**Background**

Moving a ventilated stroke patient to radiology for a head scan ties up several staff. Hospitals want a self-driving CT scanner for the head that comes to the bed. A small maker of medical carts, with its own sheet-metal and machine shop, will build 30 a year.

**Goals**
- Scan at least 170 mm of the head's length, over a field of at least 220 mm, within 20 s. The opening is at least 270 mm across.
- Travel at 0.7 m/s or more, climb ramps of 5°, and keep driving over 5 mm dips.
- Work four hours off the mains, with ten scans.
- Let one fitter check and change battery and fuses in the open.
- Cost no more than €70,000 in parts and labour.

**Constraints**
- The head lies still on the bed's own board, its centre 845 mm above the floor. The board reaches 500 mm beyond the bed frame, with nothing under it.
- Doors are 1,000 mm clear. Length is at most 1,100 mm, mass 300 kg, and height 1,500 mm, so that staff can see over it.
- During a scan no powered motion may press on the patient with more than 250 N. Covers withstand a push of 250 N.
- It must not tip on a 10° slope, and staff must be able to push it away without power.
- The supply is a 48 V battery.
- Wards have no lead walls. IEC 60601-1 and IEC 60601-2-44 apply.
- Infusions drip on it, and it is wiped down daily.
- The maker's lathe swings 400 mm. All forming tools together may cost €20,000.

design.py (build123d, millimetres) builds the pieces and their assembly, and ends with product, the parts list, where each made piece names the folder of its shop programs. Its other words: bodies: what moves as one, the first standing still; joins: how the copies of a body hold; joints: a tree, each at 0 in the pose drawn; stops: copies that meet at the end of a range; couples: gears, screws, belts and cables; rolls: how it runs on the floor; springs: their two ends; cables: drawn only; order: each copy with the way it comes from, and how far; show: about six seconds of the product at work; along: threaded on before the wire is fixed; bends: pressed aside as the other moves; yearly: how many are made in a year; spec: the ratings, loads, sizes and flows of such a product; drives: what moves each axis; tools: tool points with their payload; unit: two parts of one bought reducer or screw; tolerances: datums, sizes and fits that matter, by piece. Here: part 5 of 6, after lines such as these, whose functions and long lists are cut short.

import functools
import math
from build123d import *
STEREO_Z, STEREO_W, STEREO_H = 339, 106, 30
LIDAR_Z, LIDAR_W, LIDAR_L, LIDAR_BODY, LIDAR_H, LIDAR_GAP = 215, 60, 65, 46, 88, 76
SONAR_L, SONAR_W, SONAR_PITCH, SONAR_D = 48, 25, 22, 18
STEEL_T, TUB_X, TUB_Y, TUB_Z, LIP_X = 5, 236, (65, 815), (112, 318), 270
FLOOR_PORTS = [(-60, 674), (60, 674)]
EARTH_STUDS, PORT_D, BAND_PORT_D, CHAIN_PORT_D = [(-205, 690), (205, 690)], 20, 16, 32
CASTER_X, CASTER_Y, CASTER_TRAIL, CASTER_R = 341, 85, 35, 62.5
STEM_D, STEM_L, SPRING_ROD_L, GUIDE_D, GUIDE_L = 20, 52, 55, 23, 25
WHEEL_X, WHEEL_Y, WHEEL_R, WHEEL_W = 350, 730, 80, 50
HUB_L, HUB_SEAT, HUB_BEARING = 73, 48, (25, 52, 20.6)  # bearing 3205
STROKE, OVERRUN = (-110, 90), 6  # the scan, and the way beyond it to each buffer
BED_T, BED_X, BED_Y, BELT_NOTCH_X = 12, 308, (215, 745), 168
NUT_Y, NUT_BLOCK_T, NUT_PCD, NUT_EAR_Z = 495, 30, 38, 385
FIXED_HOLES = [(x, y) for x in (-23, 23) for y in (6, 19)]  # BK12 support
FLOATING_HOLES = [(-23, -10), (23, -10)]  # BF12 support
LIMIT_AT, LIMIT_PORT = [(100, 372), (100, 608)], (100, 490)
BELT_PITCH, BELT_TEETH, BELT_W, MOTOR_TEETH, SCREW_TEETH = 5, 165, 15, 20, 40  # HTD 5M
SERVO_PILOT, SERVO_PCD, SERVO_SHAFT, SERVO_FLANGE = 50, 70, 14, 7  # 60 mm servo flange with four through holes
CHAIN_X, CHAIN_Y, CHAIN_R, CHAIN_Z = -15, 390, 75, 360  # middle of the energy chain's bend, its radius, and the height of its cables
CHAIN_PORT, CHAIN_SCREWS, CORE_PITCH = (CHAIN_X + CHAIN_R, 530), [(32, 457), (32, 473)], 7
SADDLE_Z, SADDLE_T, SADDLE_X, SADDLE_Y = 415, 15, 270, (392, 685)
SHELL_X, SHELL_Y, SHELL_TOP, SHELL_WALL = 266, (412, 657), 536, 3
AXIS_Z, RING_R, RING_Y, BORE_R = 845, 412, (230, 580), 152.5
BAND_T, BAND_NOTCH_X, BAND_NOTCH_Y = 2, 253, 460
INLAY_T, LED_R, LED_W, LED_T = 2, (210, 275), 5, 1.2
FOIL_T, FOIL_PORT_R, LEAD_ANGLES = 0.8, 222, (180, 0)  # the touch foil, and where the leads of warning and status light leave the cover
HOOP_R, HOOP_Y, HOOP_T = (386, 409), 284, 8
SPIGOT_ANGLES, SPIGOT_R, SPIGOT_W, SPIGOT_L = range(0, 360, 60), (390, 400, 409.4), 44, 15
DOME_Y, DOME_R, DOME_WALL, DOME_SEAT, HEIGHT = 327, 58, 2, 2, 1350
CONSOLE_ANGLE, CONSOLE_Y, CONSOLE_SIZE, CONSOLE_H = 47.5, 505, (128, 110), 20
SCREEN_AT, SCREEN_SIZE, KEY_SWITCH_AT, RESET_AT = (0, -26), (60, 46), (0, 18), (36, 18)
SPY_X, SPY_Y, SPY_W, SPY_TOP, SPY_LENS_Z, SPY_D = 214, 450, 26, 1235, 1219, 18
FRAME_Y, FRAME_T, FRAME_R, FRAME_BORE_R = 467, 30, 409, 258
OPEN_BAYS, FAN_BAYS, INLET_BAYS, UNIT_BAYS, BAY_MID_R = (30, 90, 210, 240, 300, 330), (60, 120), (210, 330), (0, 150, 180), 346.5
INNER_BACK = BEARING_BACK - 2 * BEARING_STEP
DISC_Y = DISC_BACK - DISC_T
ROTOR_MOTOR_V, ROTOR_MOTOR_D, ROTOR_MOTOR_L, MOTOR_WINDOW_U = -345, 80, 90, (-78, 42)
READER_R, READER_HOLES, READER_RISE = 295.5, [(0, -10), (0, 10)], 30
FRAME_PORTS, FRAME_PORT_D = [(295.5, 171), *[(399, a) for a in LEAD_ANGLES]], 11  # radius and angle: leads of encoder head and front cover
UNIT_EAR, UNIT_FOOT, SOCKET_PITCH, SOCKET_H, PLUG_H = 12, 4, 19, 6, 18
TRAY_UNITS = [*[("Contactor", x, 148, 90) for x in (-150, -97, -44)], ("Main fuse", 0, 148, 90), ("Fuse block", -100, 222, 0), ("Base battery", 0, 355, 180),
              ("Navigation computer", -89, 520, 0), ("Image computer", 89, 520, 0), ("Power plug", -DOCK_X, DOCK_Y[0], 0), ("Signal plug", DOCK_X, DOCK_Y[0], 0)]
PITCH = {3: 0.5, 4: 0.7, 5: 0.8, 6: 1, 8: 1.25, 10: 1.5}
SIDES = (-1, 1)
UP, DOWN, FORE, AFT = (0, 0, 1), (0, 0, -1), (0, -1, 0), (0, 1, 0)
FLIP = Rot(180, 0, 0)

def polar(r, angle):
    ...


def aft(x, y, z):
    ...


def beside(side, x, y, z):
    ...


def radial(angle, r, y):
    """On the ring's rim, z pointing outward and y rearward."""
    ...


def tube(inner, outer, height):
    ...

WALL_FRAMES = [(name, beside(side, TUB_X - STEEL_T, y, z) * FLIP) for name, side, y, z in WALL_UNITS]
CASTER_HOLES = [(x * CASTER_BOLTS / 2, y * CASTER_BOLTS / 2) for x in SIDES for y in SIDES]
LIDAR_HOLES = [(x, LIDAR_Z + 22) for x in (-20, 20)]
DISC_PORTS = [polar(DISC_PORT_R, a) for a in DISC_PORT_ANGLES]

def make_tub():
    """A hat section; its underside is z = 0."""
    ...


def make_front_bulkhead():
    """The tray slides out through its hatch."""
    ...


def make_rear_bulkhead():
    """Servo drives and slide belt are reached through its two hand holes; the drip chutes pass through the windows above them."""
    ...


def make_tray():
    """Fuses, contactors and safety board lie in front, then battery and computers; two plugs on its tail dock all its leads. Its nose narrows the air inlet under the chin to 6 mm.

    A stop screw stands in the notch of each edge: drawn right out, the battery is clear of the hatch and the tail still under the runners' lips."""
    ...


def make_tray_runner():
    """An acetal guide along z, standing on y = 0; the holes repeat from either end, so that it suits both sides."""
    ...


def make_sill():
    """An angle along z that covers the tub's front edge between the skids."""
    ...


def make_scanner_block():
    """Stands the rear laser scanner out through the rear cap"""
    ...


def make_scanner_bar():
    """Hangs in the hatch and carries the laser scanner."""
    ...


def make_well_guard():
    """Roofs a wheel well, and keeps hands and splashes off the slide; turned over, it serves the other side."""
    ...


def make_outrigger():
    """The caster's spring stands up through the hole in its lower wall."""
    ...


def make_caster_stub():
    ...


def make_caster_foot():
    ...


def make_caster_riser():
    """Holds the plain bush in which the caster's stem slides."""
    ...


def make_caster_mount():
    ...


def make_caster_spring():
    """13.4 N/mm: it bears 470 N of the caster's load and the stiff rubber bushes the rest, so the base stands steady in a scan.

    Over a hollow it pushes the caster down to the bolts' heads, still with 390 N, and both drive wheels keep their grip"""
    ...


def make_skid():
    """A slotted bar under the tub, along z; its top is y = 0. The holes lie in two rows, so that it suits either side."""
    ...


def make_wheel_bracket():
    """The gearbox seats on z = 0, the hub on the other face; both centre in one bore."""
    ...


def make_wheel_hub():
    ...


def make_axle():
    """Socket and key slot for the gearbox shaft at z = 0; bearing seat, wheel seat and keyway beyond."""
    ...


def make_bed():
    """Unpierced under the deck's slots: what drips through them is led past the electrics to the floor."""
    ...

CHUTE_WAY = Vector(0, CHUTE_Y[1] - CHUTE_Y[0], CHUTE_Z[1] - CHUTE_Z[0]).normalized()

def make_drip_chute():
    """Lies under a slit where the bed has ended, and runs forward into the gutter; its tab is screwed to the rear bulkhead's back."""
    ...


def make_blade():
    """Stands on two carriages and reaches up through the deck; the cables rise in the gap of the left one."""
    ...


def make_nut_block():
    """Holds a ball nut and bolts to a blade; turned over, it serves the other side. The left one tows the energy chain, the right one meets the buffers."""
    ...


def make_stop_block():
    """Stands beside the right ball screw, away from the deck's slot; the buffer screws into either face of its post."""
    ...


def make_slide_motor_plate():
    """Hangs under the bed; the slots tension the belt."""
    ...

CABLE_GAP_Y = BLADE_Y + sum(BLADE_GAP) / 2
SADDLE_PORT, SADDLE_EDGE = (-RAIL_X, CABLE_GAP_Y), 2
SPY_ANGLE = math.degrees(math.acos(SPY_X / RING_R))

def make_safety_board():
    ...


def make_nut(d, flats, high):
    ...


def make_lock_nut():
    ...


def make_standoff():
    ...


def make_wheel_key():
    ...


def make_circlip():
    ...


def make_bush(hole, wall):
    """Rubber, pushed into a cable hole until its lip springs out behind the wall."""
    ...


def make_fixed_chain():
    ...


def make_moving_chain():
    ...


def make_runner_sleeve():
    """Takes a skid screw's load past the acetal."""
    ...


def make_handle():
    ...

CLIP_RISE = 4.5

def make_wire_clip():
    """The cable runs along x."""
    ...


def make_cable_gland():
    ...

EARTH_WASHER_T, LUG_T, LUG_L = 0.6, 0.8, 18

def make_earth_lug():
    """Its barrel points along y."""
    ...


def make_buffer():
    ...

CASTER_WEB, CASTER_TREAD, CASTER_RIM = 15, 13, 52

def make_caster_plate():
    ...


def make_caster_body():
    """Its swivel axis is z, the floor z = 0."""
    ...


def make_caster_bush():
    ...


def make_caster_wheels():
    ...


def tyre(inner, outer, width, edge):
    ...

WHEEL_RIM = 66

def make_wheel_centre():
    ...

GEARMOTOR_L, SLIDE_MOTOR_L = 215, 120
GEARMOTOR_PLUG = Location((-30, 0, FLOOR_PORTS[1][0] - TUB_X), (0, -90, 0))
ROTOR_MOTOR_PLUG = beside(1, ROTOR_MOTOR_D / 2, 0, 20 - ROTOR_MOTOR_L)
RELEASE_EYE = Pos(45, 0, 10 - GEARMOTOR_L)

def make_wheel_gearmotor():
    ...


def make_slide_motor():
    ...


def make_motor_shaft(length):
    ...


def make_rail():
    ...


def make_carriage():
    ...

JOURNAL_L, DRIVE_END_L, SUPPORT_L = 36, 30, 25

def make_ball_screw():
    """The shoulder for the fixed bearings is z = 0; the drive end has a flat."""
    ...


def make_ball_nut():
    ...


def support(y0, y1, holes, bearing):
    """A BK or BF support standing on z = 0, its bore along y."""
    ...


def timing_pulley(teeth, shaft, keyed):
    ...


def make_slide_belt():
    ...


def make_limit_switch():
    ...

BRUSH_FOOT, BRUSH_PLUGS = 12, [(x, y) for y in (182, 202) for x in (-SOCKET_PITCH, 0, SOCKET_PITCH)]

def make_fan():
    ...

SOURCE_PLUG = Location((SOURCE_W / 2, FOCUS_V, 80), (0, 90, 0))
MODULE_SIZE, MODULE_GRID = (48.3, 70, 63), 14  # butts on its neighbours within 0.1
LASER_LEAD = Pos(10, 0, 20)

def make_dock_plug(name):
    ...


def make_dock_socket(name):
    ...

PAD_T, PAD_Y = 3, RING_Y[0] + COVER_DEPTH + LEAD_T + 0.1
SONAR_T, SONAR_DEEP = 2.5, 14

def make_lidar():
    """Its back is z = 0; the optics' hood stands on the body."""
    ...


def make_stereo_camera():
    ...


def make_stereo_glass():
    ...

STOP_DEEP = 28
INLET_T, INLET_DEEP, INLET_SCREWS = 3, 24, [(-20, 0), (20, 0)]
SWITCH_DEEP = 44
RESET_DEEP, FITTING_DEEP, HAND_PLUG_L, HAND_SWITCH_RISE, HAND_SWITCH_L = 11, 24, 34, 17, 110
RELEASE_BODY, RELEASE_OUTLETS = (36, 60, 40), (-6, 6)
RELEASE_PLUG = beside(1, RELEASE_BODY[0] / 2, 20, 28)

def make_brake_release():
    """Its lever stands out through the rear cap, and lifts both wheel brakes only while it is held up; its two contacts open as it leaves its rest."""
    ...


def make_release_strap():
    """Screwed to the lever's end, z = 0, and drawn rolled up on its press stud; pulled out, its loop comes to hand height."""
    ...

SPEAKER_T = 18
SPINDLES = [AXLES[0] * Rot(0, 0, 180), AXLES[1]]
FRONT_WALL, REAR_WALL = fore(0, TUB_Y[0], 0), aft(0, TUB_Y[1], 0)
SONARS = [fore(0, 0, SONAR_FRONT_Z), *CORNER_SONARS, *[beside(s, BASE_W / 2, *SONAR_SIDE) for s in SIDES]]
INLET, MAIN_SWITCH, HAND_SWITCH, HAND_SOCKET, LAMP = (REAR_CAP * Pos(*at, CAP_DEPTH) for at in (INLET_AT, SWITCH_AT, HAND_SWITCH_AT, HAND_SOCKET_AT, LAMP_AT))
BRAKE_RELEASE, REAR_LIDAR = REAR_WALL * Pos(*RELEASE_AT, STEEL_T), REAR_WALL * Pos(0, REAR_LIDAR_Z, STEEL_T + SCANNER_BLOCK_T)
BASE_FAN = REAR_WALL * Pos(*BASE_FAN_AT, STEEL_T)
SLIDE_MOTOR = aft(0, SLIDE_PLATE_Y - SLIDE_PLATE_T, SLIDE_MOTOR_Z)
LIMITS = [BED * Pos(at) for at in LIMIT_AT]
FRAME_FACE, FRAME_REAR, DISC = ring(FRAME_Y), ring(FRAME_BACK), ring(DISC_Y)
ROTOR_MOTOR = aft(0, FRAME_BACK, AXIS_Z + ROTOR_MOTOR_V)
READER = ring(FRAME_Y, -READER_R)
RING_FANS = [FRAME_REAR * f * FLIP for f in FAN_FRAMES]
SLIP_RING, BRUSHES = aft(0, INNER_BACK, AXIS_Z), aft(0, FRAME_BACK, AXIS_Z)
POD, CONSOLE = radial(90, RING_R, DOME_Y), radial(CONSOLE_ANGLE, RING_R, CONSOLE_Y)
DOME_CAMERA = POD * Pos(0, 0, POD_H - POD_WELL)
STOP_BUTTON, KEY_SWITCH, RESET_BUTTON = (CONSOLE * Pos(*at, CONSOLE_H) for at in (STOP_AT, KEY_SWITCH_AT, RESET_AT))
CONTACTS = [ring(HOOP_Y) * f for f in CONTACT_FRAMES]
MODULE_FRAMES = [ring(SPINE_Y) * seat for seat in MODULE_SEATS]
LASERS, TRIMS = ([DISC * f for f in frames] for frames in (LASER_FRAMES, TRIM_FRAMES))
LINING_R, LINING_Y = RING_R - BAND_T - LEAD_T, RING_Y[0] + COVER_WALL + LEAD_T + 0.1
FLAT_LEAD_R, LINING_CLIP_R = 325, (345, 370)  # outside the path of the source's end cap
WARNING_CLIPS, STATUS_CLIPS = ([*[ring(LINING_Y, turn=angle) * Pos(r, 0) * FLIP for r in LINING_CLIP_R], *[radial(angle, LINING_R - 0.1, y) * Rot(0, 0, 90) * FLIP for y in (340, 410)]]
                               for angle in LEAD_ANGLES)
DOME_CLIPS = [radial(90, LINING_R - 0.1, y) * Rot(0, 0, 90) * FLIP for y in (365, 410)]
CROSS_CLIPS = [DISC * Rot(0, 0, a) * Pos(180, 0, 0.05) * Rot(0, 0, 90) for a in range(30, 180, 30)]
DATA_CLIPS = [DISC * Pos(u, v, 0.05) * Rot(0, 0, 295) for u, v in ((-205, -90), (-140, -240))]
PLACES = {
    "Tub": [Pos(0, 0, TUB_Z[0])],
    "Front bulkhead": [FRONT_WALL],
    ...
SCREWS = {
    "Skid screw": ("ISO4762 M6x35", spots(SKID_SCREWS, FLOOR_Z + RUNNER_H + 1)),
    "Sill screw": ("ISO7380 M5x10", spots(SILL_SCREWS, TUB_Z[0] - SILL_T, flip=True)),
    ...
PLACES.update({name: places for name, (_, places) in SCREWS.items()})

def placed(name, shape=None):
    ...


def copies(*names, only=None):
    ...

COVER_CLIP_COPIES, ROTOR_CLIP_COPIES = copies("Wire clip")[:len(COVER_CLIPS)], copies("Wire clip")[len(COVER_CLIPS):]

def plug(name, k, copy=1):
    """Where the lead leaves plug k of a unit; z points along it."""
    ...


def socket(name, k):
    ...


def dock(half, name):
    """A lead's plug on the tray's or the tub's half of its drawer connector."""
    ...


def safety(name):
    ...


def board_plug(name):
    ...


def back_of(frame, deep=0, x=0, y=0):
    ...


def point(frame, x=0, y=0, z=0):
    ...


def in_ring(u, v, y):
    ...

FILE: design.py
def rounded_way(radius, *points):
    """Places and headings along a run of straights with rounded corners."""
    p = [Vector(q) for q in points]
    legs = [(b - a).normalized() for a, b in zip(p, p[1:])]
    marks = [(p[0], legs[0])]
    for corner, before, after in zip(p[1:], legs, legs[1:]):
        back = radius * math.tan(math.radians(before.get_angle(after)) / 2)
        marks += [(corner - before * back, before), (corner + after * back, after)] if back > 0.5 else [(corner, after)]
    return marks + [(p[-1], legs[-1])]


def on_body(body, marks):
    return [[body, [round(v, 2) for v in at], [round(v, 4) for v in way]] for at, way in marks]


def cable(d, body, *points, finish="black rubber"):
    """Its bends have a radius of a little over three diameters."""
    return {"d": d, "finish": finish, "through": on_body(body, rounded_way(3.2 * d, *points))}


def twin(run, across):
    """The same run as two single wires, plus and minus, side by side."""
    return [{"d": 1.5, "finish": finish, "through": [[body, [round(v, 2) for v in Vector(at) + s * 0.8 * Vector(across)], way] for body, at, way in run["through"]]}
            for s, finish in zip(SIDES, ("red rubber", "black rubber"))]


def clipped(clips, rise=CLIP_RISE, aside=0):
    """The way through a row of clips."""
    return [point(clip, x, aside, rise) for clip in clips for x in (-12, 12)]


def over(z, *points):
    """The same places at the height z."""
    return [Vector(tuple(p)[0], tuple(p)[1], z) for p in points]


def between(a, out_a, b, out_b, *via):
    """From one plug to another, leaving each straight for the length given."""
    return [point(a), point(a, z=out_a), *via, point(b, z=out_b), point(b)]


def lead(d, finish, *run, body="base", head=()):
    """head: its way up to the first frame of the run."""
    return cable(d, body, *head, *between(*run), finish=finish)


def ring_lead(d, finish, *run, head=()):
    return lead(d, finish, *run, body="saddle", head=head)


def rearward(u, v, y):
    return aft(u, y, AXIS_Z + v)


def chain_way(across, along):
    """One cable's place in the bundle: up through the bed, round the energy chain, over the ball screw, and up through the left blade."""
    x, z = CHAIN_X - CHAIN_R, NUT_EAR_Z - 2
    fixed = rounded_way(30, (*CHAIN_PORT, TUB_Z[1] - 4), (*CHAIN_PORT, CHAIN_Z), (CHAIN_PORT[0], CHAIN_Y, CHAIN_Z)) + [(Vector(CHAIN_X, CHAIN_Y - CHAIN_R, CHAIN_Z), Vector(-1, 0, 0))]
    moving = rounded_way(27, (x, CHAIN_Y, CHAIN_Z), (x, NUT_Y - 22, CHAIN_Z), (x, CABLE_GAP_Y, z), (*SADDLE_PORT, z), (*SADDLE_PORT, SHELL_TOP))
    shift, heading, marks = Vector(across, along) * CORE_PITCH, Vector(UP), []
    for at, way in fixed + moving:
        if heading.get_angle(way) > 0.1:
            shift, heading = shift.rotate(Axis((0, 0, 0), heading.cross(way)), heading.get_angle(way)), way
        marks.append((at + shift, way))
    return marks[:len(fixed)], marks[len(fixed):]


def chain_ends(place):
    """Where a cable of the bundle enters the bed from below, and where it rises out of the saddle."""
    fixed, moving = chain_way(*place)
    return Pos(fixed[0][0]) * FLIP, Pos(moving[-1][0])


def chain_cable(d, finish, place, start, end):
    """start and end: a plug, the straight lengths there and at the bundle, and the way between."""
    (fixed, moving), (foot, top) = chain_way(*place), chain_ends(place)
    below = rounded_way(3.2 * d, *between(*start[:2], foot, *start[2:]))
    above = rounded_way(3.2 * d, *between(*end[:2], top, *end[2:])[::-1])
    return {"d": d, "finish": finish, "through": on_body("base", below[:-1] + fixed) + on_body("saddle", moving + above[1:])}


def brush(k):
    return BRUSHES * Pos(*BRUSH_PLUGS[k], BRUSH_FOOT + PLUG_H)


ROTOR_LANE = 270
POWER, PLUS, MINUS, SIGNAL, SAFETY, EARTH = "orange rubber", "red rubber", "black rubber", "grey rubber", "yellow rubber", "green rubber"
drive, fuse, battery, contactor, navigation, router, hub, ring_plug, junction = (functools.partial(plug, name) for name in (
    "Servo drive", "Fuse block", "Base battery", "Contactor", "Navigation computer", "Network unit", "Sensor hub", "Ring controller", "Junction box"))
on_tray, in_tub = (functools.partial(dock, half) for half in ("plug", "socket"))


def earth_lug(k):
    return PLACES["Earth lug"][k] * aft(0, LUG_L, 2.3)


def sonar_lead(k, side=-1):
    return back_of(SONARS[k], SONAR_DEEP, side * SONAR_PITCH / 2)


def along_lining(r, angle, y, rise, aside=0):
    """From the front cover's face, taped flat on its lining where the source passes, through its clips, and up a spigot to the contact pad."""
    foot, flat = SPIGOT_R[0] + 1.7 - rise, LINING_Y + 1.1
    way = [(r, y, 0), (r, LINING_Y + CLIP_RISE, 0), (r + 16, flat, aside), (FLAT_LEAD_R, flat, aside),
           (LINING_CLIP_R[0] - 10, LINING_Y + rise, 0), (foot, LINING_Y + rise, 0), (foot, PAD_Y, 0)]
    return [in_ring(*polar(at, angle), depth) + (0, 0, up) for at, depth, up in way]


LIDAR_LEAD_Z, MOTOR_LEAD_U, SCREEN_LEAD_DROP = LIDAR_HOLES[0][1], -66, 15
LIMIT_LEADS = [point(limit, 0, -15 * s, 18) for s, limit in zip(SIDES, LIMITS)]
LIMIT_DROPS = [Pos(LIMIT_PORT[0], LIMIT_PORT[1] + 3 * s, start.Z) * FLIP for s, start in zip(SIDES, LIMIT_LEADS)]


def tray_cables():
    """They pass the battery on either side, and all that leave the tray end on its two drawer plugs."""
    return [
        lead(6, MINUS, battery(0), 20, fuse(5), 5),
        lead(6, PLUS, battery(1), 10, plug("Main fuse", 1), 10),
        lead(6, POWER, battery(2), 36, on_tray("charger"), 14, (-148, 246, 234), (-167, 386, 235), (-136, 562, 206)),
        lead(3, SIGNAL, battery(3), 13, navigation(5), 12, (-149, 253, 190), (-149, 454, 196)),
        lead(6, PLUS, plug("Main fuse", 0), 25, on_tray("to switch"), 24, (-44, 139, 192), (-79, 176, 178), (-134, 226, 182), (-173, 280, 185), (-171, 462, 190)),
        lead(6, PLUS, fuse(0), 20, on_tray("from switch"), 20, (-172, 292, 202), (-150, 515, 200)),
        lead(6, PLUS, fuse(10), 31, contactor(0), 28),
        lead(6, PLUS, contactor(2), 20, contactor(0, 2), 22),
        lead(6, PLUS, contactor(2, 2), 26, fuse(9), 17),
        lead(5, POWER, fuse(1), 16, on_tray("to converter"), 20, (-158, 242, 212), (-166, 403, 187), (-152, 517, 183)),
        lead(5, MINUS, board_plug("supply"), 31, on_tray("from converter"), 23, (-53, 233, 199), (-151, 252, 177), (-168, 504, 182), (-136, 552, 182)),
        lead(8, POWER, fuse(6), 26, on_tray("drive 1"), 26, (-165, 411, 210)),
        lead(8, POWER, fuse(7), 4, on_tray("drive 2"), 47, (-127, 228, 198), (-154, 237, 222), (-150, 462, 234)),
        lead(8, POWER, fuse(8), 36, on_tray("drive 3"), 34, (-163, 224, 223), (-174, 489, 228)),
        lead(8, POWER, fuse(4), 48, on_tray("drive 4"), 25, (-154, 253, 214), (-150, 460, 218)),
        lead(5, PLUS, fuse(2), 17, contactor(0, 3), 19),
        lead(5, PLUS, contactor(2, 3), 21, on_tray("inverter plus"), 34, (-85, 194, 193), (-124, 236, 187), (-150, 255, 184), (-152, 449, 189)),
        lead(5, MINUS, fuse(3), 14, on_tray("inverter minus"), 15, (-107, 220, 196), (-151, 256, 196), (-155, 451, 194), (-109, 522, 204)),
        lead(4, MINUS, board_plug("navigation"), 14, navigation(4), 19, (-63, 239, 168), (-150, 252, 169), (-153, 456, 178)),
        lead(5, MINUS, board_plug("image"), 14, plug("Image computer", 1), 18, (149, 257, 202), (149, 455, 231)),
        lead(4, SAFETY, board_plug("contactor 1"), 11, contactor(1), 16, (-6, 181, 181)),
        lead(4, SAFETY, board_plug("contactor 2"), 17, contactor(1, 2), 16),
        lead(4, SAFETY, board_plug("contactor 3"), 12, contactor(1, 3), 35),
        lead(3, MINUS, board_plug("router"), 9, on_tray("router"), 30, (158, 268, 206), (153, 470, 208)),
        lead(3, MINUS, board_plug("fan"), 9, on_tray("fan"), 9, (154, 262, 200), (146, 515, 227)),
        lead(5, MINUS, board_plug("ring"), 37, on_tray("ring"), 28, (154, 455, 235)),
        lead(5, SAFETY, board_plug("controller"), 14, on_tray("controller"), 26, (169, 276, 201)),
        lead(4, SAFETY, board_plug("modes"), 10, on_tray("modes"), 11, (151, 254, 187), (150, 535, 223)),
        lead(3, SAFETY, board_plug("slide torque"), 10, on_tray("slide torque"), 24, (159, 478, 208)),
        lead(3, SAFETY, board_plug("wheel torque"), 11, on_tray("wheel torque"), 36, (151, 254, 168), (163, 459, 212)),
        lead(4, SIGNAL, navigation(0), 30, on_tray("navigation"), 14, (21, 611, 197)),
        lead(4, SIGNAL, navigation(1), 13, on_tray("bus"), 12, (-77, 545, 215)),
        lead(3, SIGNAL, navigation(2), 6, on_tray("hub"), 9, (-90, 518, 209), (-14, 570, 201)),
        lead(4, SIGNAL, navigation(3), 16, on_tray("stereo"), 11, (14, 582, 200)),
        lead(4, SIGNAL, plug("Image computer", 0), 21, on_tray("image"), 26),
    ]


def power_cables():
    """No cable of the tub lies in the tray's way."""
    return [
        lead(6, MINUS, back_of(INLET, INLET_DEEP, -5, -12), 6, plug("Charger", 0), 17, (-143, 538, 265)),
        lead(3, EARTH, back_of(INLET, INLET_DEEP, 6, -12), 4, earth_lug(0), 4),
        lead(6, POWER, plug("Charger", 1), 21, in_tub("charger"), 71),
        lead(6, PLUS, in_tub("to switch"), 13, back_of(MAIN_SWITCH, SWITCH_DEEP, -5), 7),
        lead(6, PLUS, in_tub("from switch"), 12, back_of(MAIN_SWITCH, SWITCH_DEEP, 5), 31),
        lead(5, POWER, in_tub("to converter"), 9, plug("Converter", 1), 31),
        lead(5, MINUS, in_tub("from converter"), 9, plug("Converter", 0), 21),
        lead(8, POWER, in_tub("drive 1"), 34, drive(0, 1), 22),
        lead(8, POWER, in_tub("drive 2"), 35, drive(0, 2), 22),
        lead(8, POWER, in_tub("drive 3"), 35, drive(0, 3), 26, (7, 675, 192)),
        lead(6, POWER, drive(1, 2), 13, back_of(SLIDE_MOTOR, SLIDE_MOTOR_L + SOCKET_H), 27, (-82, 633, 244), (-33, 533, 245)),
        lead(6, POWER, Pos(*FLOOR_PORTS[0], WHEEL_R), 76, drive(1, 1), 27, head=[point(SPINDLES[0] * GEARMOTOR_PLUG, z=SOCKET_H)]),
        lead(6, POWER, Pos(*FLOOR_PORTS[1], WHEEL_R), 75, drive(1, 3), 29, head=[point(SPINDLES[1] * GEARMOTOR_PLUG, z=SOCKET_H)]),
        lead(3, MINUS, in_tub("router"), 12, router(2), 11),
        lead(3, MINUS, in_tub("fan"), 7, back_of(BASE_FAN), 12, (53, 746, 246)),
    ]


def safety_cables():
    """A servo drive's sockets: 0 supply, 1 motor, 2 and 3 bus in and out, 4 and 5 torque-off out and in, 6 encoder out, 7 sensor inputs."""
    start, end = point(HAND_SOCKET, z=HAND_PLUG_L), point(HAND_SWITCH, HAND_SWITCH_L / 2, 0, HAND_SWITCH_RISE)
    loop = start.Y + 20
    return [
        cable(5, "base", start, (start.X, loop, start.Z), (start.X, loop, end.Z - 30), (end.X - 26, end.Y, end.Z), end),
        lead(5, SAFETY, in_tub("controller"), 63, safety("controller"), 6),
        lead(4, SAFETY, in_tub("modes"), 6, safety("modes"), 9),
        lead(3, SAFETY, in_tub("slide torque"), 13, drive(5, 2), 10),
        lead(3, SAFETY, in_tub("wheel torque"), 13, drive(5, 3), 23),
        lead(3, SAFETY, drive(4, 3), 12, drive(5, 1), 13),
        lead(3, SAFETY, drive(6, 1), 9, safety("encoder 1"), 4),
        lead(3, SAFETY, drive(6, 3), 6, safety("encoder 3"), 9),
        lead(5, SAFETY, back_of(FRONT_WALL, 0, 0, LIDAR_LEAD_Z), 19, safety("front scanner"), 13, (20, 125, 295), (113, 437, 296)),
        lead(5, SAFETY, back_of(REAR_LIDAR, 0, 0, LIDAR_LEAD_Z - LIDAR_Z), 46, safety("rear scanner"), 7),
        lead(3, SAFETY, BRAKE_RELEASE * RELEASE_PLUG * Pos(0, 0, PLUG_H), 9, safety("release"), 15),
        lead(3, SAFETY, plug("Charger", 2), 75, safety("charger"), 4),
        lead(4, SAFETY, back_of(HAND_SOCKET, FITTING_DEEP), 5, safety("hand switch"), 10),
        *twin(lead(3, SAFETY, back_of(LAMP, FITTING_DEEP), 9, safety("lamp"), 7, (68, 822, 315)), (0, -0.5, 1)),
        lead(4, SIGNAL, router(4), 8, safety("router"), 208),
        lead(3, SIGNAL, LIMIT_DROPS[0], 47, drive(7, 2) * Pos(3, 0), 9, (87, 623, 255), head=[LIMIT_LEADS[0]]),
        lead(3, SIGNAL, LIMIT_DROPS[1], 41, drive(7, 2) * Pos(-3, 0), 9, (78, 626, 245), head=[LIMIT_LEADS[1]]),
    ]


def bowden_cables():
    """From the release lever to each wheel's brake."""
    cables = []
    for x, spindle in zip(RELEASE_OUTLETS, SPINDLES):
        outlet, eye = point(BRAKE_RELEASE, x, -RELEASE_BODY[1] / 2, 20), point(spindle * RELEASE_EYE)
        bend = [(outlet.X, outlet.Y, 138 + x / 2), (eye.X, TUB_Y[1] + 10, 138 + x / 2), (eye.X, TUB_Y[1] + 10, eye.Z)]
        cables.append({"d": 5, "finish": "black plastic", "through": on_body("base", rounded_way(27, outlet, *bend, eye))})
    return cables


def signal_cables():
    return [
        lead(4, SIGNAL, in_tub("navigation"), 9, router(0), 14, (79, 635, 194)),
        lead(4, SIGNAL, in_tub("image"), 14, router(1), 13, (20, 655, 191)),
        lead(4, SIGNAL, in_tub("bus"), 16, drive(2, 1), 14, (3, 678, 185)),
        lead(4, SIGNAL, drive(3, 1), 14, drive(2, 2), 27),
        lead(4, SIGNAL, drive(3, 2), 14, drive(2, 3), 32),
        lead(4, SIGNAL, back_of(FRONT_WALL, -STEEL_T - 3, 0, STEREO_Z), 14, in_tub("stereo"), 101, (12, 204, 316)),
        lead(3, SIGNAL, in_tub("hub"), 117, hub(6), 9, (-152, 233, 292)),
        lead(3, SIGNAL, plug("Inertial sensor", 0), 99, hub(4), 9, (-135, 332, 315)),
        *twin(lead(3, SIGNAL, back_of(PLACES["Speaker"][0], SPEAKER_T), 155, hub(0), 13, (-128, 314, 311)), (-0.5, 0, 1)),
        lead(3, SIGNAL, sonar_lead(0), 10, hub(7), 7, (-153, 54, 244)),
        lead(3, SIGNAL, sonar_lead(1), 5, hub(3), 14, (-193, 56, 270)),
        lead(3, SIGNAL, sonar_lead(2), 5, hub(2), 5, (-117, 113, 313)),
        lead(3, SIGNAL, sonar_lead(3, 1), 2, hub(1), 13, (-224, 456, 191)),
        lead(3, SIGNAL, sonar_lead(4), 2, hub(5), 15, (229, 459, 195), (144, 380, 302), (-153, 182, 292)),
    ]


def chain_cables():
    """The eight cables between base and ring."""
    return [
        chain_cable(8, POWER, (0, 0), (in_tub("drive 4"), 101, 45), (drive(0, 4), 31, 5, (-184, 529, 637))),
        chain_cable(5, PLUS, (-1, 0), (in_tub("inverter plus"), 80, 14), (brush(2), 16, 4, (-127, 554, 1086), (-242, 562, 983), (-271, 566, 841))),
        chain_cable(5, MINUS, (0, -1), (in_tub("inverter minus"), 64, 14, (8, 540, 287)), (brush(1), 18, 4, (-134, 542, 1089), (-296, 542, 915), (-223, 535, 617))),
        chain_cable(4, EARTH, (1, 1), (earth_lug(1), 21, 9, (158, 690, 194)), (brush(5), 14, 18, (-145, 550, 1093), (-287, 508, 904))),
        chain_cable(5, MINUS, (1, -1), (in_tub("ring"), 64, 22), (ring_plug(0), 32, 6, (117, 503, 578), (-105, 501, 557), (-210, 508, 561))),
        chain_cable(6, "blue rubber", (0, 1), (router(3), 65, 22, (-16, 628, 285)), (ring_plug(5), 25, 19, (131, 502, 595), (-99, 502, 564))),
        chain_cable(6, SAFETY, (1, 0), (safety("ring"), 10, 25), (junction(0), 26, 3, (-272, 522, 885), (-262, 521, 795), (-208, 525, 596), (-204, 516, 551))),
        chain_cable(4, SIGNAL, (-1, 1), (drive(3, 3), 9, 8, (60, 569, 283)), (drive(2, 4), 15, 4, (-213, 544, 612))),
    ]


def cover_wires():
    """The front cover's own leads end on its two contact pads."""
    foil = cable(2, "saddle", *along_lining(FOIL_PORT_R, LEAD_ANGLES[0], RING_Y[0] + INLAY_T - 0.05, CLIP_RISE - 1.1), finish=SAFETY)
    strips = [cable(1.5, "saddle", *along_lining(r, angle, RING_Y[0] + INLAY_T + LED_T + 0.15, CLIP_RISE + 1.2, aside=5)) for r, angle in zip(LED_R, LEAD_ANGLES)]
    return [foil, *[wire for strip in strips for wire in twin(strip, UP)]]


def along_band(k, clips):
    """From a contact block, through the hoop and the band's clips."""
    return [point(CONTACTS[k]), point(CONTACTS[k], z=-HOOP_T - 10), *clipped(clips[2:])]


def ring_cables():
    """Behind the frame they keep outside the rotor belt, so that it comes off past them."""
    motor, reader = point(ROTOR_MOTOR * ROTOR_MOTOR_PLUG, z=SOCKET_H), point(READER, 0, 18, READER_RISE + 7)
    screen = CONSOLE * Pos(*SCREEN_AT, CONSOLE_H)
    return [
        ring_lead(6, POWER, rearward(MOTOR_LEAD_U, ROTOR_MOTOR_V, motor.Y), 90, drive(1, 4), 21, (-242, 557, 713), head=[motor]),
        ring_lead(3, SIGNAL, rearward(*polar(*FRAME_PORTS[0]), reader.Y), 88, drive(7, 4), 21, head=[reader]),
        ring_lead(3, SIGNAL, drive(6, 4), 10, brush(3), 9, (-328, 563, 902), (-131, 572, 1082)),
        ring_lead(3, SAFETY, junction(3), 10, drive(5, 4), 14, (-344, 562, 880)),
        ring_lead(3, SAFETY, junction(2), 10, brush(4), 9, (-119, 565, 1080)),
        ring_lead(4, SAFETY, back_of(STOP_BUTTON, STOP_DEEP), 3, junction(1), 26, (192, 529, 1084), (-26, 559, 1116)),
        ring_lead(4, SAFETY, back_of(KEY_SWITCH, STOP_DEEP), 87, junction(5), 15, (-21, 537, 1130)),
        ring_lead(3, SAFETY, back_of(RESET_BUTTON, RESET_DEEP, 0, 2.5), 75, junction(6), 7, (-38, 567, 1116), (-277, 562, 1020)),
        ring_lead(4, SAFETY, rearward(*polar(*FRAME_PORTS[1]), FRAME_Y - 20), 73, junction(4), 18, head=along_band(0, WARNING_CLIPS)),
        ring_lead(3, MINUS, rearward(*polar(*FRAME_PORTS[2]), FRAME_Y - 20), 89, ring_plug(8), 16, head=along_band(1, STATUS_CLIPS)),
        ring_lead(5, MINUS, ring_plug(1), 18, brush(0), 17, (147, 548, 1096)),
        ring_lead(3, MINUS, RING_FANS[0] * beside(-1, 40, 0, 7), 8, ring_plug(3), 13),
        ring_lead(3, MINUS, RING_FANS[1] * beside(-1, 40, 0, 7), 8, ring_plug(2), 12, (45, 536, 1127), (179, 533, 1049), (280, 543, 906)),
        ring_lead(2, SIGNAL, back_of(RESET_BUTTON, SCREEN_LEAD_DROP, 0, -2.5), 16, ring_plug(4), 9, head=[point(screen, z=-4.95), point(screen, z=-SCREEN_LEAD_DROP)]),
        ring_lead(4, SIGNAL, rearward(0, 350, 455), 43, ring_plug(6), 15, (191, 538, 1029), head=[point(DOME_CAMERA), in_ring(0, 399, DOME_Y), *clipped(DOME_CLIPS)]),
        ring_lead(3, SIGNAL, rearward(*polar(BAY_MID_R, OPEN_BAYS[0]), SPY_Y), 39, ring_plug(7), 21, head=[(SPY_X, SPY_Y, SPY_LENS_Z - SPY_D / 2), in_ring(SPY_X, 300, SPY_Y)]),
    ]


def rotor_cables():
    control, inverter, acquisition = (functools.partial(socket, name) for name in ("Rotor controller", "Inverter", "Acquisition unit"))

    def from_slip_ring(d, port, shift, end, y, finish):
        start = in_ring(*port, INNER_BACK) + shift
        return cable(d, "rotor", start, (start.X, y, start.Z), (end.X, y, end.Z), end, finish=finish)

    def up_to(end, y, u, v):
        """From the disc at u, v to a plug."""
        return [in_ring(u, v, DISC_Y - 8), in_ring(u, v, y), (end.X, y, end.Z), end]

    tank = point(DISC * SOURCE_PLUG, z=SOCKET_H)
    left, right = ([point(laser * LASER_LEAD, x) for x in (0, 16)] for laser in LASERS)
    cables = [
        from_slip_ring(8, DISC_PORTS[0], (2, 0, 2), inverter(2), ROTOR_LANE, POWER),
        from_slip_ring(3, DISC_PORTS[0], (-3, 0, -3), inverter(1), ROTOR_LANE - 8, SAFETY),
        from_slip_ring(5, DISC_PORTS[1], (-2, 0, 2), control(2), 298, "black rubber"),
        from_slip_ring(3, DISC_PORTS[1], (2, 0, -2), control(5), 292, SIGNAL),
        cable(6, "rotor", inverter(3), *[(x, ROTOR_LANE - 6, z) for x, z in ((inverter(3).X, inverter(3).Z), (255, tank.Z - 90), (190, tank.Z))], (190, tank.Y, tank.Z), tank, finish=POWER),
        cable(3, "rotor", *up_to(inverter(0), 286, 236, -38)[::-1], in_ring(230, 50, DISC_Y - 8), *clipped(CROSS_CLIPS, aside=-1.5), *up_to(control(1), 306, -232, 70), finish=SIGNAL),
        *twin(cable(3, "rotor", *right, in_ring(215, 45, DISC_Y - 12), *clipped(CROSS_CLIPS, aside=1.5), *up_to(control(0), 304, -226, 50)), (0.5, 1, 0)),
        *twin(cable(3, "rotor", *left, (left[1].X, 300, left[1].Z), in_ring(-300, 30, 300), (control(4).X, 300, control(4).Z), control(4)), (1, 1, 0)),
        cable(5, "rotor", *up_to(control(3), 294, -250, -12)[::-1], *clipped(DATA_CLIPS), *up_to(acquisition(0), ROTOR_LANE, -100, -335), finish=SIGNAL),
    ]
    for k, module in enumerate(MODULE_FRAMES):
        out, end = point(module, 14, -62, MODULE_SIZE[2]), acquisition((6, 7, 1, 8, 2, 3, 9, 4, 10, 5)[k])
        lane = out.Y - 7 - k % 3 * 2
        cables.append(cable(1.5, "rotor", out, (out.X, lane, out.Z), (end.X, lane, end.Z), end, finish=SIGNAL))  # flat leads
    return cables


# ---------------------------------------------------------------- order of assembly

def put(names, way, travel=60):
    return [{"put": copies(names) if isinstance(names, str) else names, "from": [round(v, 5) for v in way], "travel": travel}]


def along_own_axis(name, only=None, travel=None, back=False):
    """Each copy comes along its own z; those that come from one side go in one step."""
    steps = {}
    for k in only or range(1, len(PLACES[name]) + 1):
        way = PLACES[name][k - 1].z_axis.direction * (-1 if back else 1)
        steps.setdefault(tuple(round(v, 5) + 0 for v in way), []).append(f"{name}-{k}")
    return [step for way, names in steps.items() for step in put(names, way, travel or float(SCREWS[name][0].split("x")[-1]) + 2)]


def screw_in(*names, only=None):
    return [step for name in names for step in along_own_axis(name, only)]


def under_lip(name):
    """Screws that come in from the side of a wheel well, then up."""
    return [{"put": [copy for copy, place in zip(copies(name), PLACES[name]) if s * place.position.X > 0], "path": [[0, 0, -32], [s * 180, 0, 0]]} for s in SIDES]


def first(*names):
    return [{"put": list(names)}]


def group(name, steps, way, travel):
    return [{"group": name, "steps": steps}, *put(["@" + name], way, travel)]


def each_side(steps):
    return [step for k, s in ((1, -1), (2, 1)) for step in steps(k, (s, 0, 0), lambda *names, n=1: copies(*names, only=range(n * k - n + 1, n * k + 1)))]

def caster_bolt_steps():
    rear = [f"Caster bolt-{k + 1}" for k, (_, y) in enumerate(CASTER_HOLES * 2) if y > 0]
    swivelled = {name: [0, -2 * CASTER_TRAIL, 0] for name in copies("Caster wheels", "Caster tyre")}
    return put([name for name in copies("Caster bolt") if name not in rear], DOWN, 52) + [{**put(rear, DOWN, 52)[0], "aside": swivelled}]


def chassis_steps():
    return (first("Tub-1") + put("Front bulkhead", FORE) + put("Rear bulkhead", AFT) + along_own_axis("Outrigger", travel=60) + put("Caster stub", DOWN) + put("Caster foot", DOWN)
            + put("Skid", DOWN) + put("Tray runner", UP, 30) + put("Runner sleeve", UP, 25) + put("Sill", DOWN, 20) + screw_in("Skid screw", "Sill screw") + along_own_axis("Wheel bracket", travel=30) + screw_in("Bracket screw")
            + along_own_axis("Chassis bush", travel=10) + put("Cable gland", UP, 15) + put("Gland nut", DOWN, 10)
            + along_own_axis("Skirt post", travel=30) + along_own_axis("Hem post", travel=30) + screw_in("Skirt post screw")
            + each_side(lambda k, out, own: group(f"riser {k}", first(*own("Caster riser")) + put(own("Stem bush"), UP, 30), DOWN, 30))
            + put("Caster mount", DOWN) + screw_in("Riser screw") + along_own_axis("Bump stop", back=True) + put("Caster spring", DOWN, 110) + put("Caster bush", DOWN)
            + each_side(lambda k, out, own: put(own("Caster plate", "Caster body", "Caster wheels") + own("Caster tyre", n=2), DOWN, 120))
            + caster_bolt_steps() + put("Caster nut", UP, 24))


def wheel_steps(k, out, own):
    return ([{"put": own("Wheel gearmotor", "Gearmotor shaft"), "path": [[-37 * out[0], 0, 0], [0, 0, -90]]}] + screw_in("Gearmotor screw", only=range(4 * k - 3, 4 * k + 1))
            + put(own("Axle"), out) + put(own("Wheel hub"), out, 130) + screw_in("Hub screw", only=range(4 * k - 3, 4 * k + 1))
            + put(own("Hub bearing outer", "Hub bearing inner"), out, 80) + put(own("Hub circlip"), out) + put(own("Wheel key"), AFT, 20)
            + put(own("Drive wheel", "Drive tyre"), out) + put(own("Wheel washer"), out) + screw_in("Wheel screw", only=[k]))


def electrics_steps():
    return (put(copies("Stereo camera", "Stereo glass"), FORE) + screw_in("Stereo screw") + put(["Fan-1"], AFT) + screw_in("Base fan screw")
            + put(copies("Power socket", "Signal socket", "Network unit", "Inertial sensor") + copies("Servo drive", only=(1, 2, 3)), UP, 220)
            + put("Earth washer", UP, 10) + put("Earth lug", UP, 10) + screw_in("Floor unit screw", "Earth screw")
            + [step for name, _ in WALL_FRAMES for step in along_own_axis(name, travel=30)] + screw_in("Wall unit screw")
            + put(["Scanner block-1", "Brake release-1"], AFT) + put(["Laser scanner-2"], AFT) + screw_in("Rear scanner screw", "Release screw"))


def tray_steps():
    """The tray is loaded and wired on the bench, and docks as it goes in through the hatch. For service, front cap and scanner come off, and it is drawn out to its stops."""
    tray = (first("Tray-1") + put(copies(*dict.fromkeys(name for name, *_ in TRAY_UNITS if name != "Base battery"), "Tray handle"), UP)
            + screw_in("Tray unit screw", "Handle screw") + put("Base battery", UP, 100) + screw_in("Battery screw")
            + put("Board standoff", UP, 15) + put("Safety board", UP) + screw_in("Board screw"))
    scanner = first("Scanner bar-1") + put(["Laser scanner-1"], FORE) + screw_in("Scanner screw")
    return (group("tray", tray, FORE, 620) + screw_in("Tray screw", "Tray stop screw")
            + [{"group": "scanner", "steps": scanner}, {"put": ["@scanner"], "path": [[0, 0, -22], [0, -90, 0]]}] + screw_in("Bar screw"))


def screw_steps(k, out, own):
    return group(f"ball screw {k}", first(*own("Ball screw", "Ball nut")) + put(own("Nut block"), FORE, 200) + screw_in("Ball nut screw", only=range(4 * k - 3, 4 * k + 1))
                 + put(own("Fixed support", "Fixed bearings"), AFT, 80) + put(own("Screw lock nut"), AFT, 50) + put(own("Floating support", "Floating bearing"), FORE, 30), UP, 100)


def slide_steps():
    return (first("Bed-1") + put(["Plate bush-1"], UP, 15) + put("Bed bush", DOWN, 15) + put("Slide motor plate", DOWN) + screw_in("Motor plate screw")
            + put(copies("Slide motor", "Slide motor shaft"), FORE) + screw_in("Slide motor screw") + put("Slide motor nut", AFT, 20)
            + put("Rail", UP) + screw_in("Rail screw") + put(copies("Carriage", only=(1, 3)), FORE, 190) + put(copies("Carriage", only=(2, 4)), AFT, 210)
            + put("Blade", UP) + screw_in("Blade foot screw")
            + put("Well guard", DOWN, 20) + screw_in("Guard screw") + each_side(screw_steps) + screw_in("Support screw", "Nut block screw")
            + put(copies("Screw pulley", "Slide motor pulley"), AFT, 40) + screw_in("Screw pulley grub", "Slide pulley grub") + [{"put": ["Slide belt-1"], "in_place": "wound"}]
            + put(copies("Fixed chain", "Moving chain"), UP) + screw_in("Chain screw", "Tow screw")
            + put("Stop block", UP) + screw_in("Stop block screw") + along_own_axis("Buffer", travel=20) + put("Limit switch", UP) + screw_in("Limit switch screw")
            + put(copies("Short post", only=range(1, 5)), UP) + screw_in("Deck post screw"))


def sonar_step(k):
    return put([f"Sonar-{k}", *copies("Sonar rim", only=(2 * k - 1, 2 * k))], SONARS[k - 1].z_axis.direction, 20)


def base_cover_steps():
    return (put(copies("Short post", only=(5, 6)), UP) + under_lip("Lip post screw") + put("Drip chute", CHUTE_WAY, 110) + screw_in("Chute screw")
            + group("deck", first("Deck-1") + put(copies("Slot guard", "Deck lug"), DOWN) + put("Slot seal", DOWN), UP, 140) + screw_in("Deck screw", "Lug screw")
            + each_side(lambda k, out, own: put(("Left skirt", "Right skirt")[k - 1], out) + sonar_step(3 + k)) + screw_in("Skirt screw")
            + group("front cap", first("Front cap-1") + put(copies("Cap boss", only=range(1, 5)), AFT) + sonar_step(1) + sonar_step(2) + sonar_step(3), FORE, 80)
            + group("rear cap", first("Rear cap-1") + put(copies("Cap boss", only=range(5, 9)) + ["Speaker-1", "Base duct-1"], FORE) + put(copies("Mains inlet", "Main switch", "Warning lamp", "Hand switch socket", "Hand switch holder", "Hand switch"), AFT)
                    + screw_in("Inlet screw") + put(copies("Inlet nut", "Switch nut"), FORE, 50), AFT, 80)
            + screw_in("Cap screw") + put("Release strap", AFT, 30) + screw_in("Strap screw"))


def frame_steps():
    """The belt goes on after motor and idler, and from behind: a new one needs only rear cover, saddle shells and brush block off."""
    rotor_drive = (first("Motor bridge-1") + put(copies("Rotor motor", "Rotor motor shaft"), FORE, 80) + screw_in("Rotor motor screw") + put("Rotor pulley", AFT) + screw_in("Rotor pulley grub"))
    tensioner = first("Idler arm-1") + put(copies("Idler hub", "Idler"), AFT, 30) + screw_in("Idler screw")
    return (group("ring frame", first("Saddle plate-1") + put(copies("Saddle dowel", "Saddle bush"), UP, 30) + put("Ring frame", UP, 30) + put("Gusset", AFT) + screw_in("Gusset screw", "Saddle screw"), UP, 60)
            + screw_in("Blade screw") + put(copies("Short post", only=range(7, 19)), AFT) + screw_in("Short post screw")
            + put(copies("Main bearing outer", "Main bearing inner"), FORE) + screw_in("Bearing screw")
            + group("drum", first("Drum-1") + put(copies("Drum dowel", only=(1, 2)), FORE, 30) + put(["Drum dowel-3"], AFT, 30), FORE, 60) + screw_in("Drum screw")
            + [{"put": ["Encoder scale-1"], "in_place": "wound"}] + put("Reader block", FORE) + put("Encoder head", FORE) + screw_in("Encoder screw") + put("Rotor disc", FORE) + screw_in("Disc screw")
            + put("Slip ring", AFT) + screw_in("Slip ring screw") + put("Pulley ring", AFT) + screw_in("Pulley ring screw")
            + group("rotor drive", rotor_drive, AFT, 110) + screw_in("Bridge screw") + group("tensioner", tensioner, AFT, 40) + put(copies("Pivot washer", "Clamp washer"), AFT, 30) + screw_in("Pivot screw", "Clamp screw")
            + [{"put": ["Rotor belt-1"], "in_place": "wound"}] + put("Brush block", AFT, 70) + screw_in("Brush screw")
            + put(["Fan-2", "Fan-3", "Servo drive-4", "Ring controller-1", "Junction box-1"], AFT) + screw_in("Ring fan screw", "Frame unit screw"))


def rotor_steps():
    collimator = first("Collimator-1") + put("Collimator pin", DOWN, 20) + put("Bowtie filter", UP) + put("Collimator jaw", DOWN) + screw_in("Jaw screw")
    source = (first("X-ray source-1") + put("Guide pin", DOWN, 20) + group("collimator", collimator, DOWN, 30) + screw_in("Jack screw")
              + put("Collimator washer", DOWN, 20) + screw_in("Collimator screw"))
    detector = first("Detector spine-1") + [step for module in copies("Detector module") for step in put([module], FORE, 80)] + screw_in("Module screw")
    return (put(copies("Plate bush", only=(2, 3)) + copies("Disc dowel") + ROTOR_CLIP_COPIES, FORE, 30) + put(copies("Source keeper", "Balance weight"), FORE) + screw_in("Keeper screw", "Weight screw")
            + group("source", source, FORE, 60) + screw_in("Source screw") + put(copies("Inverter", "Rotor controller", "Acquisition unit", "Localiser", "Detector pad"), FORE)
            + screw_in("Disc unit screw", "Light unit screw") + put("Pad dowel", FORE, 30) + group("detector", detector, FORE, 100)
            + [step for plate in copies("Beam stop") for step in put([plate], FORE, 80)] + screw_in("Spine screw") + put("Beam stop lining", FORE, 80)
            + [step for plate in copies("Trim weight") for step in put([plate], FORE)] + screw_in("Trim screw"))


def ring_cover_steps():
    """With the scan window out, each cover comes off by itself: the front one after four screws, the rear one, with the liner, after twelve."""
    dome = first("Dome housing-1") + put(copies("Dome camera base", "Dome camera head"), UP) + screw_in("Dome camera screw") + put("Dome", UP, 80)
    band = (first("Band-1") + put("Band lining", FORE, 280) + along_own_axis("Band bush", [2], 8) + along_own_axis("Wire clip", range(5, 11), 15)
            + group("dome", dome, UP, 30) + screw_in("Dome housing screw") + put("Camera post", radial(SPY_ANGLE, RING_R, SPY_Y).z_axis.direction, 20) + put("Patient camera", FORE, 25))
    out = CONSOLE.z_axis.direction
    console = first("Console-1") + put("Touch screen", out) + put(copies("Stop button", "Stop button head", "Key switch", "Reset button"), out) + put("Stop button nut", -out, 40)
    hoop = first("Band hoop-1") + put("Contact block", FORE, 20) + screw_in("Contact screw")
    front = (first("Front cover-1") + put(copies("Warning light strip", "Status light strip"), FORE, 10) + put("Touch foil", FORE, 10) + put(copies("Warning light guide", "Status light guide"), FORE, 10)
             + put(copies("Cover spigot") + ["Window gasket-1"], AFT) + along_own_axis("Spigot insert", travel=15) + put("Front lining", AFT) + put(copies("Wire clip", only=range(1, 5)) + copies("Contact pad"), AFT, 15))
    rear = first("Rear cover-1") + put("Rear lining", FORE) + put(copies("Ring duct", "Liner sleeve"), FORE) + put("Duct lining", FORE, 90) + put("Bore liner", FORE, 80) + put(["Window gasket-2"], FORE, 20)
    return (put("Long post", FORE) + screw_in("Long post screw") + group("band", band, FORE, 320) + screw_in("Band screw") + group("hoop", hoop, FORE, 60) + screw_in("Hoop screw")
            + along_own_axis("Band bush", [1], 8) + group("console", console, out, 40) + screw_in("Console screw")
            + group("front cover", front, FORE, 80) + screw_in("Front cover screw") + group("rear cover", rear, AFT, 340) + screw_in("Rear cover screw") + [{"put": ["Scan window-1"], "in_place": "wound"}]
            + put("Left saddle shell", (-1, 0, 0), 280) + put("Right saddle shell", (1, 0, 0), 280) + screw_in("Shell screw"))


# ---------------------------------------------------------------- parts list

def made(name, material, finish, **more):
    return {name: {"folder": name.lower().replace(" ", "_"), "material": material, "finish": finish, **more}}


def bought(name, sold_as, material, finish, grams, threads=(), **more):
    return {name: {"bought": sold_as, "material": material, "finish": finish, "grams": grams, **({"threads": list(threads)} if threads else {}), **more}}


def threads(d, places, depth, pitch=None, male=False):
    return [{"male": male, "d": d, "pitch": pitch or PITCH[d], "from": list(point(p)), "to": list(point(p, z=-depth))} for p in places]


def flanks(width, place):
    """Both flanks of a servo's key or its keyway, which points along x."""
    return {"features": [{"at": [SERVO_SHAFT / 2 + 1, s * width / 2, 18], "place": place} for s in SIDES]}


def joined(how, piece, others):
    return [[other, piece, how] for other in others]


def hinge(name, on, frame):
    return {"name": name, "type": "hinge", "on": on, "moves": name, "at": list(frame.position), "axis": list(frame.z_axis.direction)}


SCAN_RANGE = (STROKE[0] - OVERRUN, STROKE[1] + OVERRUN)
WHITE, PALE, BARE = "white paint", "#dfe3e8 paint", "aluminium"
PLATE, SHEET, STEEL = "aluminium 6061-T6", "aluminium 5052-H32", "mild steel S235"
CASTER = "twin-wheel medical caster 125, spring plate 82 x 82 with guide stem, 110 kg"
GEARMOTOR = "brushless servo gearmotor 48 V 250 W, 30:1 planetary, with encoder and spring brake with hand release"
DRIVE_WHEEL = "polyurethane drive wheel 160 x 50, bore 20 with keyway, 300 kg"
HUB_BALLS = "double-row angular contact ball bearing 3205-2RS, 25 x 52 x 20.6"
BALL_SCREW = "ball screw and nut 16 x 16, thread 320 long, long drive end"
BK12, BF12 = "BK12 support unit with paired angular contact bearings", "BF12 support unit with floating ball bearing"
SLIDE_SERVO = "servo motor 48 V 100 W, 0.32 N m, with absolute encoder and brake"
ROTOR_SERVO = "flat servo gearmotor 80 across, 48 V 400 W, 1.27 N m, 5:1 planetary, with encoder"
IDLER_UNIT = "flat idler pulley 50 x 17.5 on a sealed ball bearing, with hub for M8"
HAND_UNIT = "two-stage dead-man exposure hand switch with 4 m of coiled cord, and its holder"
MAIN_BEARING = "preloaded wire-race ball bearing 450 x 570 x 30, bolted rings with a dowel hole, labyrinth shields"
SLIP_UNIT = "pancake slip ring with brush block, 3 power tracks 48 V 30 A and 6 signal tracks"
CHAIN = "energy chain 25 x 38 inside, radius 75, with separators and end brackets"
SONAR = "twin ultrasonic sensor 5 V"
STEREO = "stereo depth camera, USB 5 V 3 W"
PAN_CAMERA = "pan camera 24 V 5 W with its servo and microphones"
STOP_UNIT = "emergency stop button 16 mm with guard collar, 2 NC"
LEAD = "self-adhesive lead sheet 0.5 mm, cut to size"


if __name__ == "__main__":
    assembly = Compound(children=[
        *placed("Tub", make_tub()),  # Tub
        *placed("Front bulkhead", make_front_bulkhead()),  # Front bulkhead
        *placed("Rear bulkhead", make_rear_bulkhead()),  # Rear bulkhead
        *placed("Outrigger", make_outrigger()),  # Outrigger
        *placed("Caster stub", make_caster_stub()),  # Caster stub
        *placed("Caster foot", make_caster_foot()),  # Caster foot
        *placed("Skid", make_skid()),  # Skid
        *placed("Tray runner", make_tray_runner()),  # Tray runner
        *placed("Runner sleeve", make_runner_sleeve()),  # Runner sleeve
        *placed("Sill", make_sill()),  # Sill
        *placed("Caster riser", make_caster_riser()),  # Caster riser
        *placed("Caster mount", make_caster_mount()),  # Caster mount
        *placed("Stem bush", tube(STEM_D / 2, GUIDE_D / 2, GUIDE_L)),  # Stem bush
        *placed("Caster bush", make_caster_bush()),  # Caster bush
        *placed("Caster spring", make_caster_spring()),  # Caster spring
        *placed("Caster nut", make_lock_nut()),  # Caster nut
        *placed("Caster plate", make_caster_plate()),  # Caster plate
        *placed("Caster body", make_caster_body()),  # Caster body
        *placed("Caster wheels", make_caster_wheels()),  # Caster wheels
        *placed("Caster tyre", tyre(CASTER_RIM, CASTER_R, CASTER_TREAD, 4)),  # Caster tyre
        *placed("Wheel bracket", make_wheel_bracket()),  # Wheel bracket
        *placed("Wheel gearmotor", make_wheel_gearmotor()),  # Wheel gearmotor
        *placed("Gearmotor shaft", make_motor_shaft(35)),  # Gearmotor shaft
        *placed("Axle", make_axle()),  # Axle
        *placed("Wheel hub", make_wheel_hub()),  # Wheel hub
        *placed("Hub bearing outer", tube(20, HUB_BEARING[1] / 2, HUB_BEARING[2])),  # Hub bearing outer
        *placed("Hub bearing inner", tube(HUB_BEARING[0] / 2, 19.95, HUB_BEARING[2])),  # Hub bearing inner
        *placed("Hub circlip", make_circlip()),  # Hub circlip
        *placed("Wheel key", make_wheel_key()),  # Wheel key
        *placed("Drive wheel", make_wheel_centre()),  # Drive wheel
        *placed("Drive tyre", tyre(WHEEL_RIM, WHEEL_R, WHEEL_W, 6)),  # Drive tyre
        *placed("Wheel washer", tube(4.5, 14, 3)),  # Wheel washer
        *placed("Base battery"),  # Base battery
        *placed("Navigation computer"),  # Navigation computer
        *placed("Image computer"),  # Image computer
        *placed("Charger"),  # Charger
        *placed("Converter"),  # Converter
        *placed("Contactor"),  # Contactor
        *placed("Main fuse"),  # Main fuse
        *placed("Fuse block"),  # Fuse block
        *placed("Power plug", make_dock_plug("Power plug")),  # Power plug
        *placed("Power socket", make_dock_socket("Power socket")),  # Power socket
        *placed("Signal plug", make_dock_plug("Signal plug")),  # Signal plug
        *placed("Signal socket", make_dock_socket("Signal socket")),  # Signal socket
        *placed("Servo drive"),  # Servo drive
        *placed("Network unit"),  # Network unit
        *placed("Inertial sensor"),  # Inertial sensor
        *placed("Sensor hub"),  # Sensor hub
        *placed("Safety controller"),  # Safety controller
        *placed("Ring controller"),  # Ring controller
        *placed("Junction box"),  # Junction box
        *placed("Inverter"),  # Inverter
        *placed("Rotor controller"),  # Rotor controller
        *placed("Acquisition unit"),  # Acquisition unit
        *placed("Tray", make_tray()),  # Tray
        *placed("Tray handle", make_handle()),  # Tray handle
        *placed("Earth washer", tube(2.15, 4, EARTH_WASHER_T)),  # Earth washer
        *placed("Earth lug", make_earth_lug()),  # Earth lug
        *placed("Cable gland", make_cable_gland()),  # Cable gland
        *placed("Gland nut", make_nut(20, 24, 4)),  # Gland nut
        *placed("Chassis bush", make_bush(PORT_D, STEEL_T)),  # Chassis bush
        *placed("Plate bush", make_bush(PORT_D, BED_T)),  # Plate bush
        *placed("Bed bush", make_bush(CHAIN_PORT_D, BED_T)),  # Bed bush
        *placed("Saddle bush", make_bush(CHAIN_PORT_D, SADDLE_T)),  # Saddle bush
        *placed("Band bush", make_bush(BAND_PORT_D, BAND_T + 0.2)),  # Band bush
        *placed("Fixed chain", make_fixed_chain()),  # Fixed chain
        *placed("Moving chain", make_moving_chain()),  # Moving chain
        *placed("Wire clip", make_wire_clip()),  # Wire clip
        *placed("Board standoff", make_standoff()),  # Board standoff
        *placed("Safety board", make_safety_board()),  # Safety board
        *placed("Scanner bar", make_scanner_bar()),  # Scanner bar
        *placed("Scanner block", make_scanner_block()),  # Scanner block
        *placed("Laser scanner", make_lidar()),  # Laser scanner
        *placed("Brake release", make_brake_release()),  # Brake release
        *placed("Release strap", make_release_strap()),  # Release strap
        *placed("Stereo camera", make_stereo_camera()),  # Stereo camera
        *placed("Stereo glass", make_stereo_glass()),  # Stereo glass
        *placed("Fan", make_fan()),  # Fan
        *placed("Bed", make_bed()),  # Bed
        *placed("Well guard", make_well_guard()),  # Well guard
        *placed("Drip chute", make_drip_chute()),  # Drip chute
        *placed("Rail", make_rail()),  # Rail
        *placed("Carriage", make_carriage()),  # Carriage
        *placed("Blade", make_blade()),  # Blade
        *placed("Ball screw", make_ball_screw()),  # Ball screw
        *placed("Ball nut", make_ball_nut()),  # Ball nut
        *placed("Nut block", make_nut_block()),  # Nut block
        *placed("Fixed support", support(0, SUPPORT_L, FIXED_HOLES, 20)),  # Fixed support
        *placed("Fixed bearings", tube(6, 10, SUPPORT_L)),  # Fixed bearings
        *placed("Screw lock nut", make_nut(12, 17, 8)),  # Screw lock nut
        *placed("Floating support", support(-20, 0, FLOATING_HOLES, 18)),  # Floating support
        *placed("Floating bearing", tube(5, 9, 8)),  # Floating bearing
        *placed("Screw pulley", timing_pulley(SCREW_TEETH, 10, False)),  # Screw pulley
        *placed("Slide motor plate", make_slide_motor_plate()),  # Slide motor plate
        *placed("Slide motor", make_slide_motor()),  # Slide motor
        *placed("Slide motor nut", make_nut(5, 8, 4.7)),  # Slide motor nut
        *placed("Slide motor shaft", make_motor_shaft(30)),  # Slide motor shaft
        *placed("Slide motor pulley", timing_pulley(MOTOR_TEETH, SERVO_SHAFT, True)),  # Slide motor pulley
        *placed("Slide belt", make_slide_belt()),  # Slide belt
        *placed("Stop block", make_stop_block()),  # Stop block
        *placed("Buffer", make_buffer()),  # Buffer
        *placed("Limit switch", make_limit_switch()),  # Limit switch
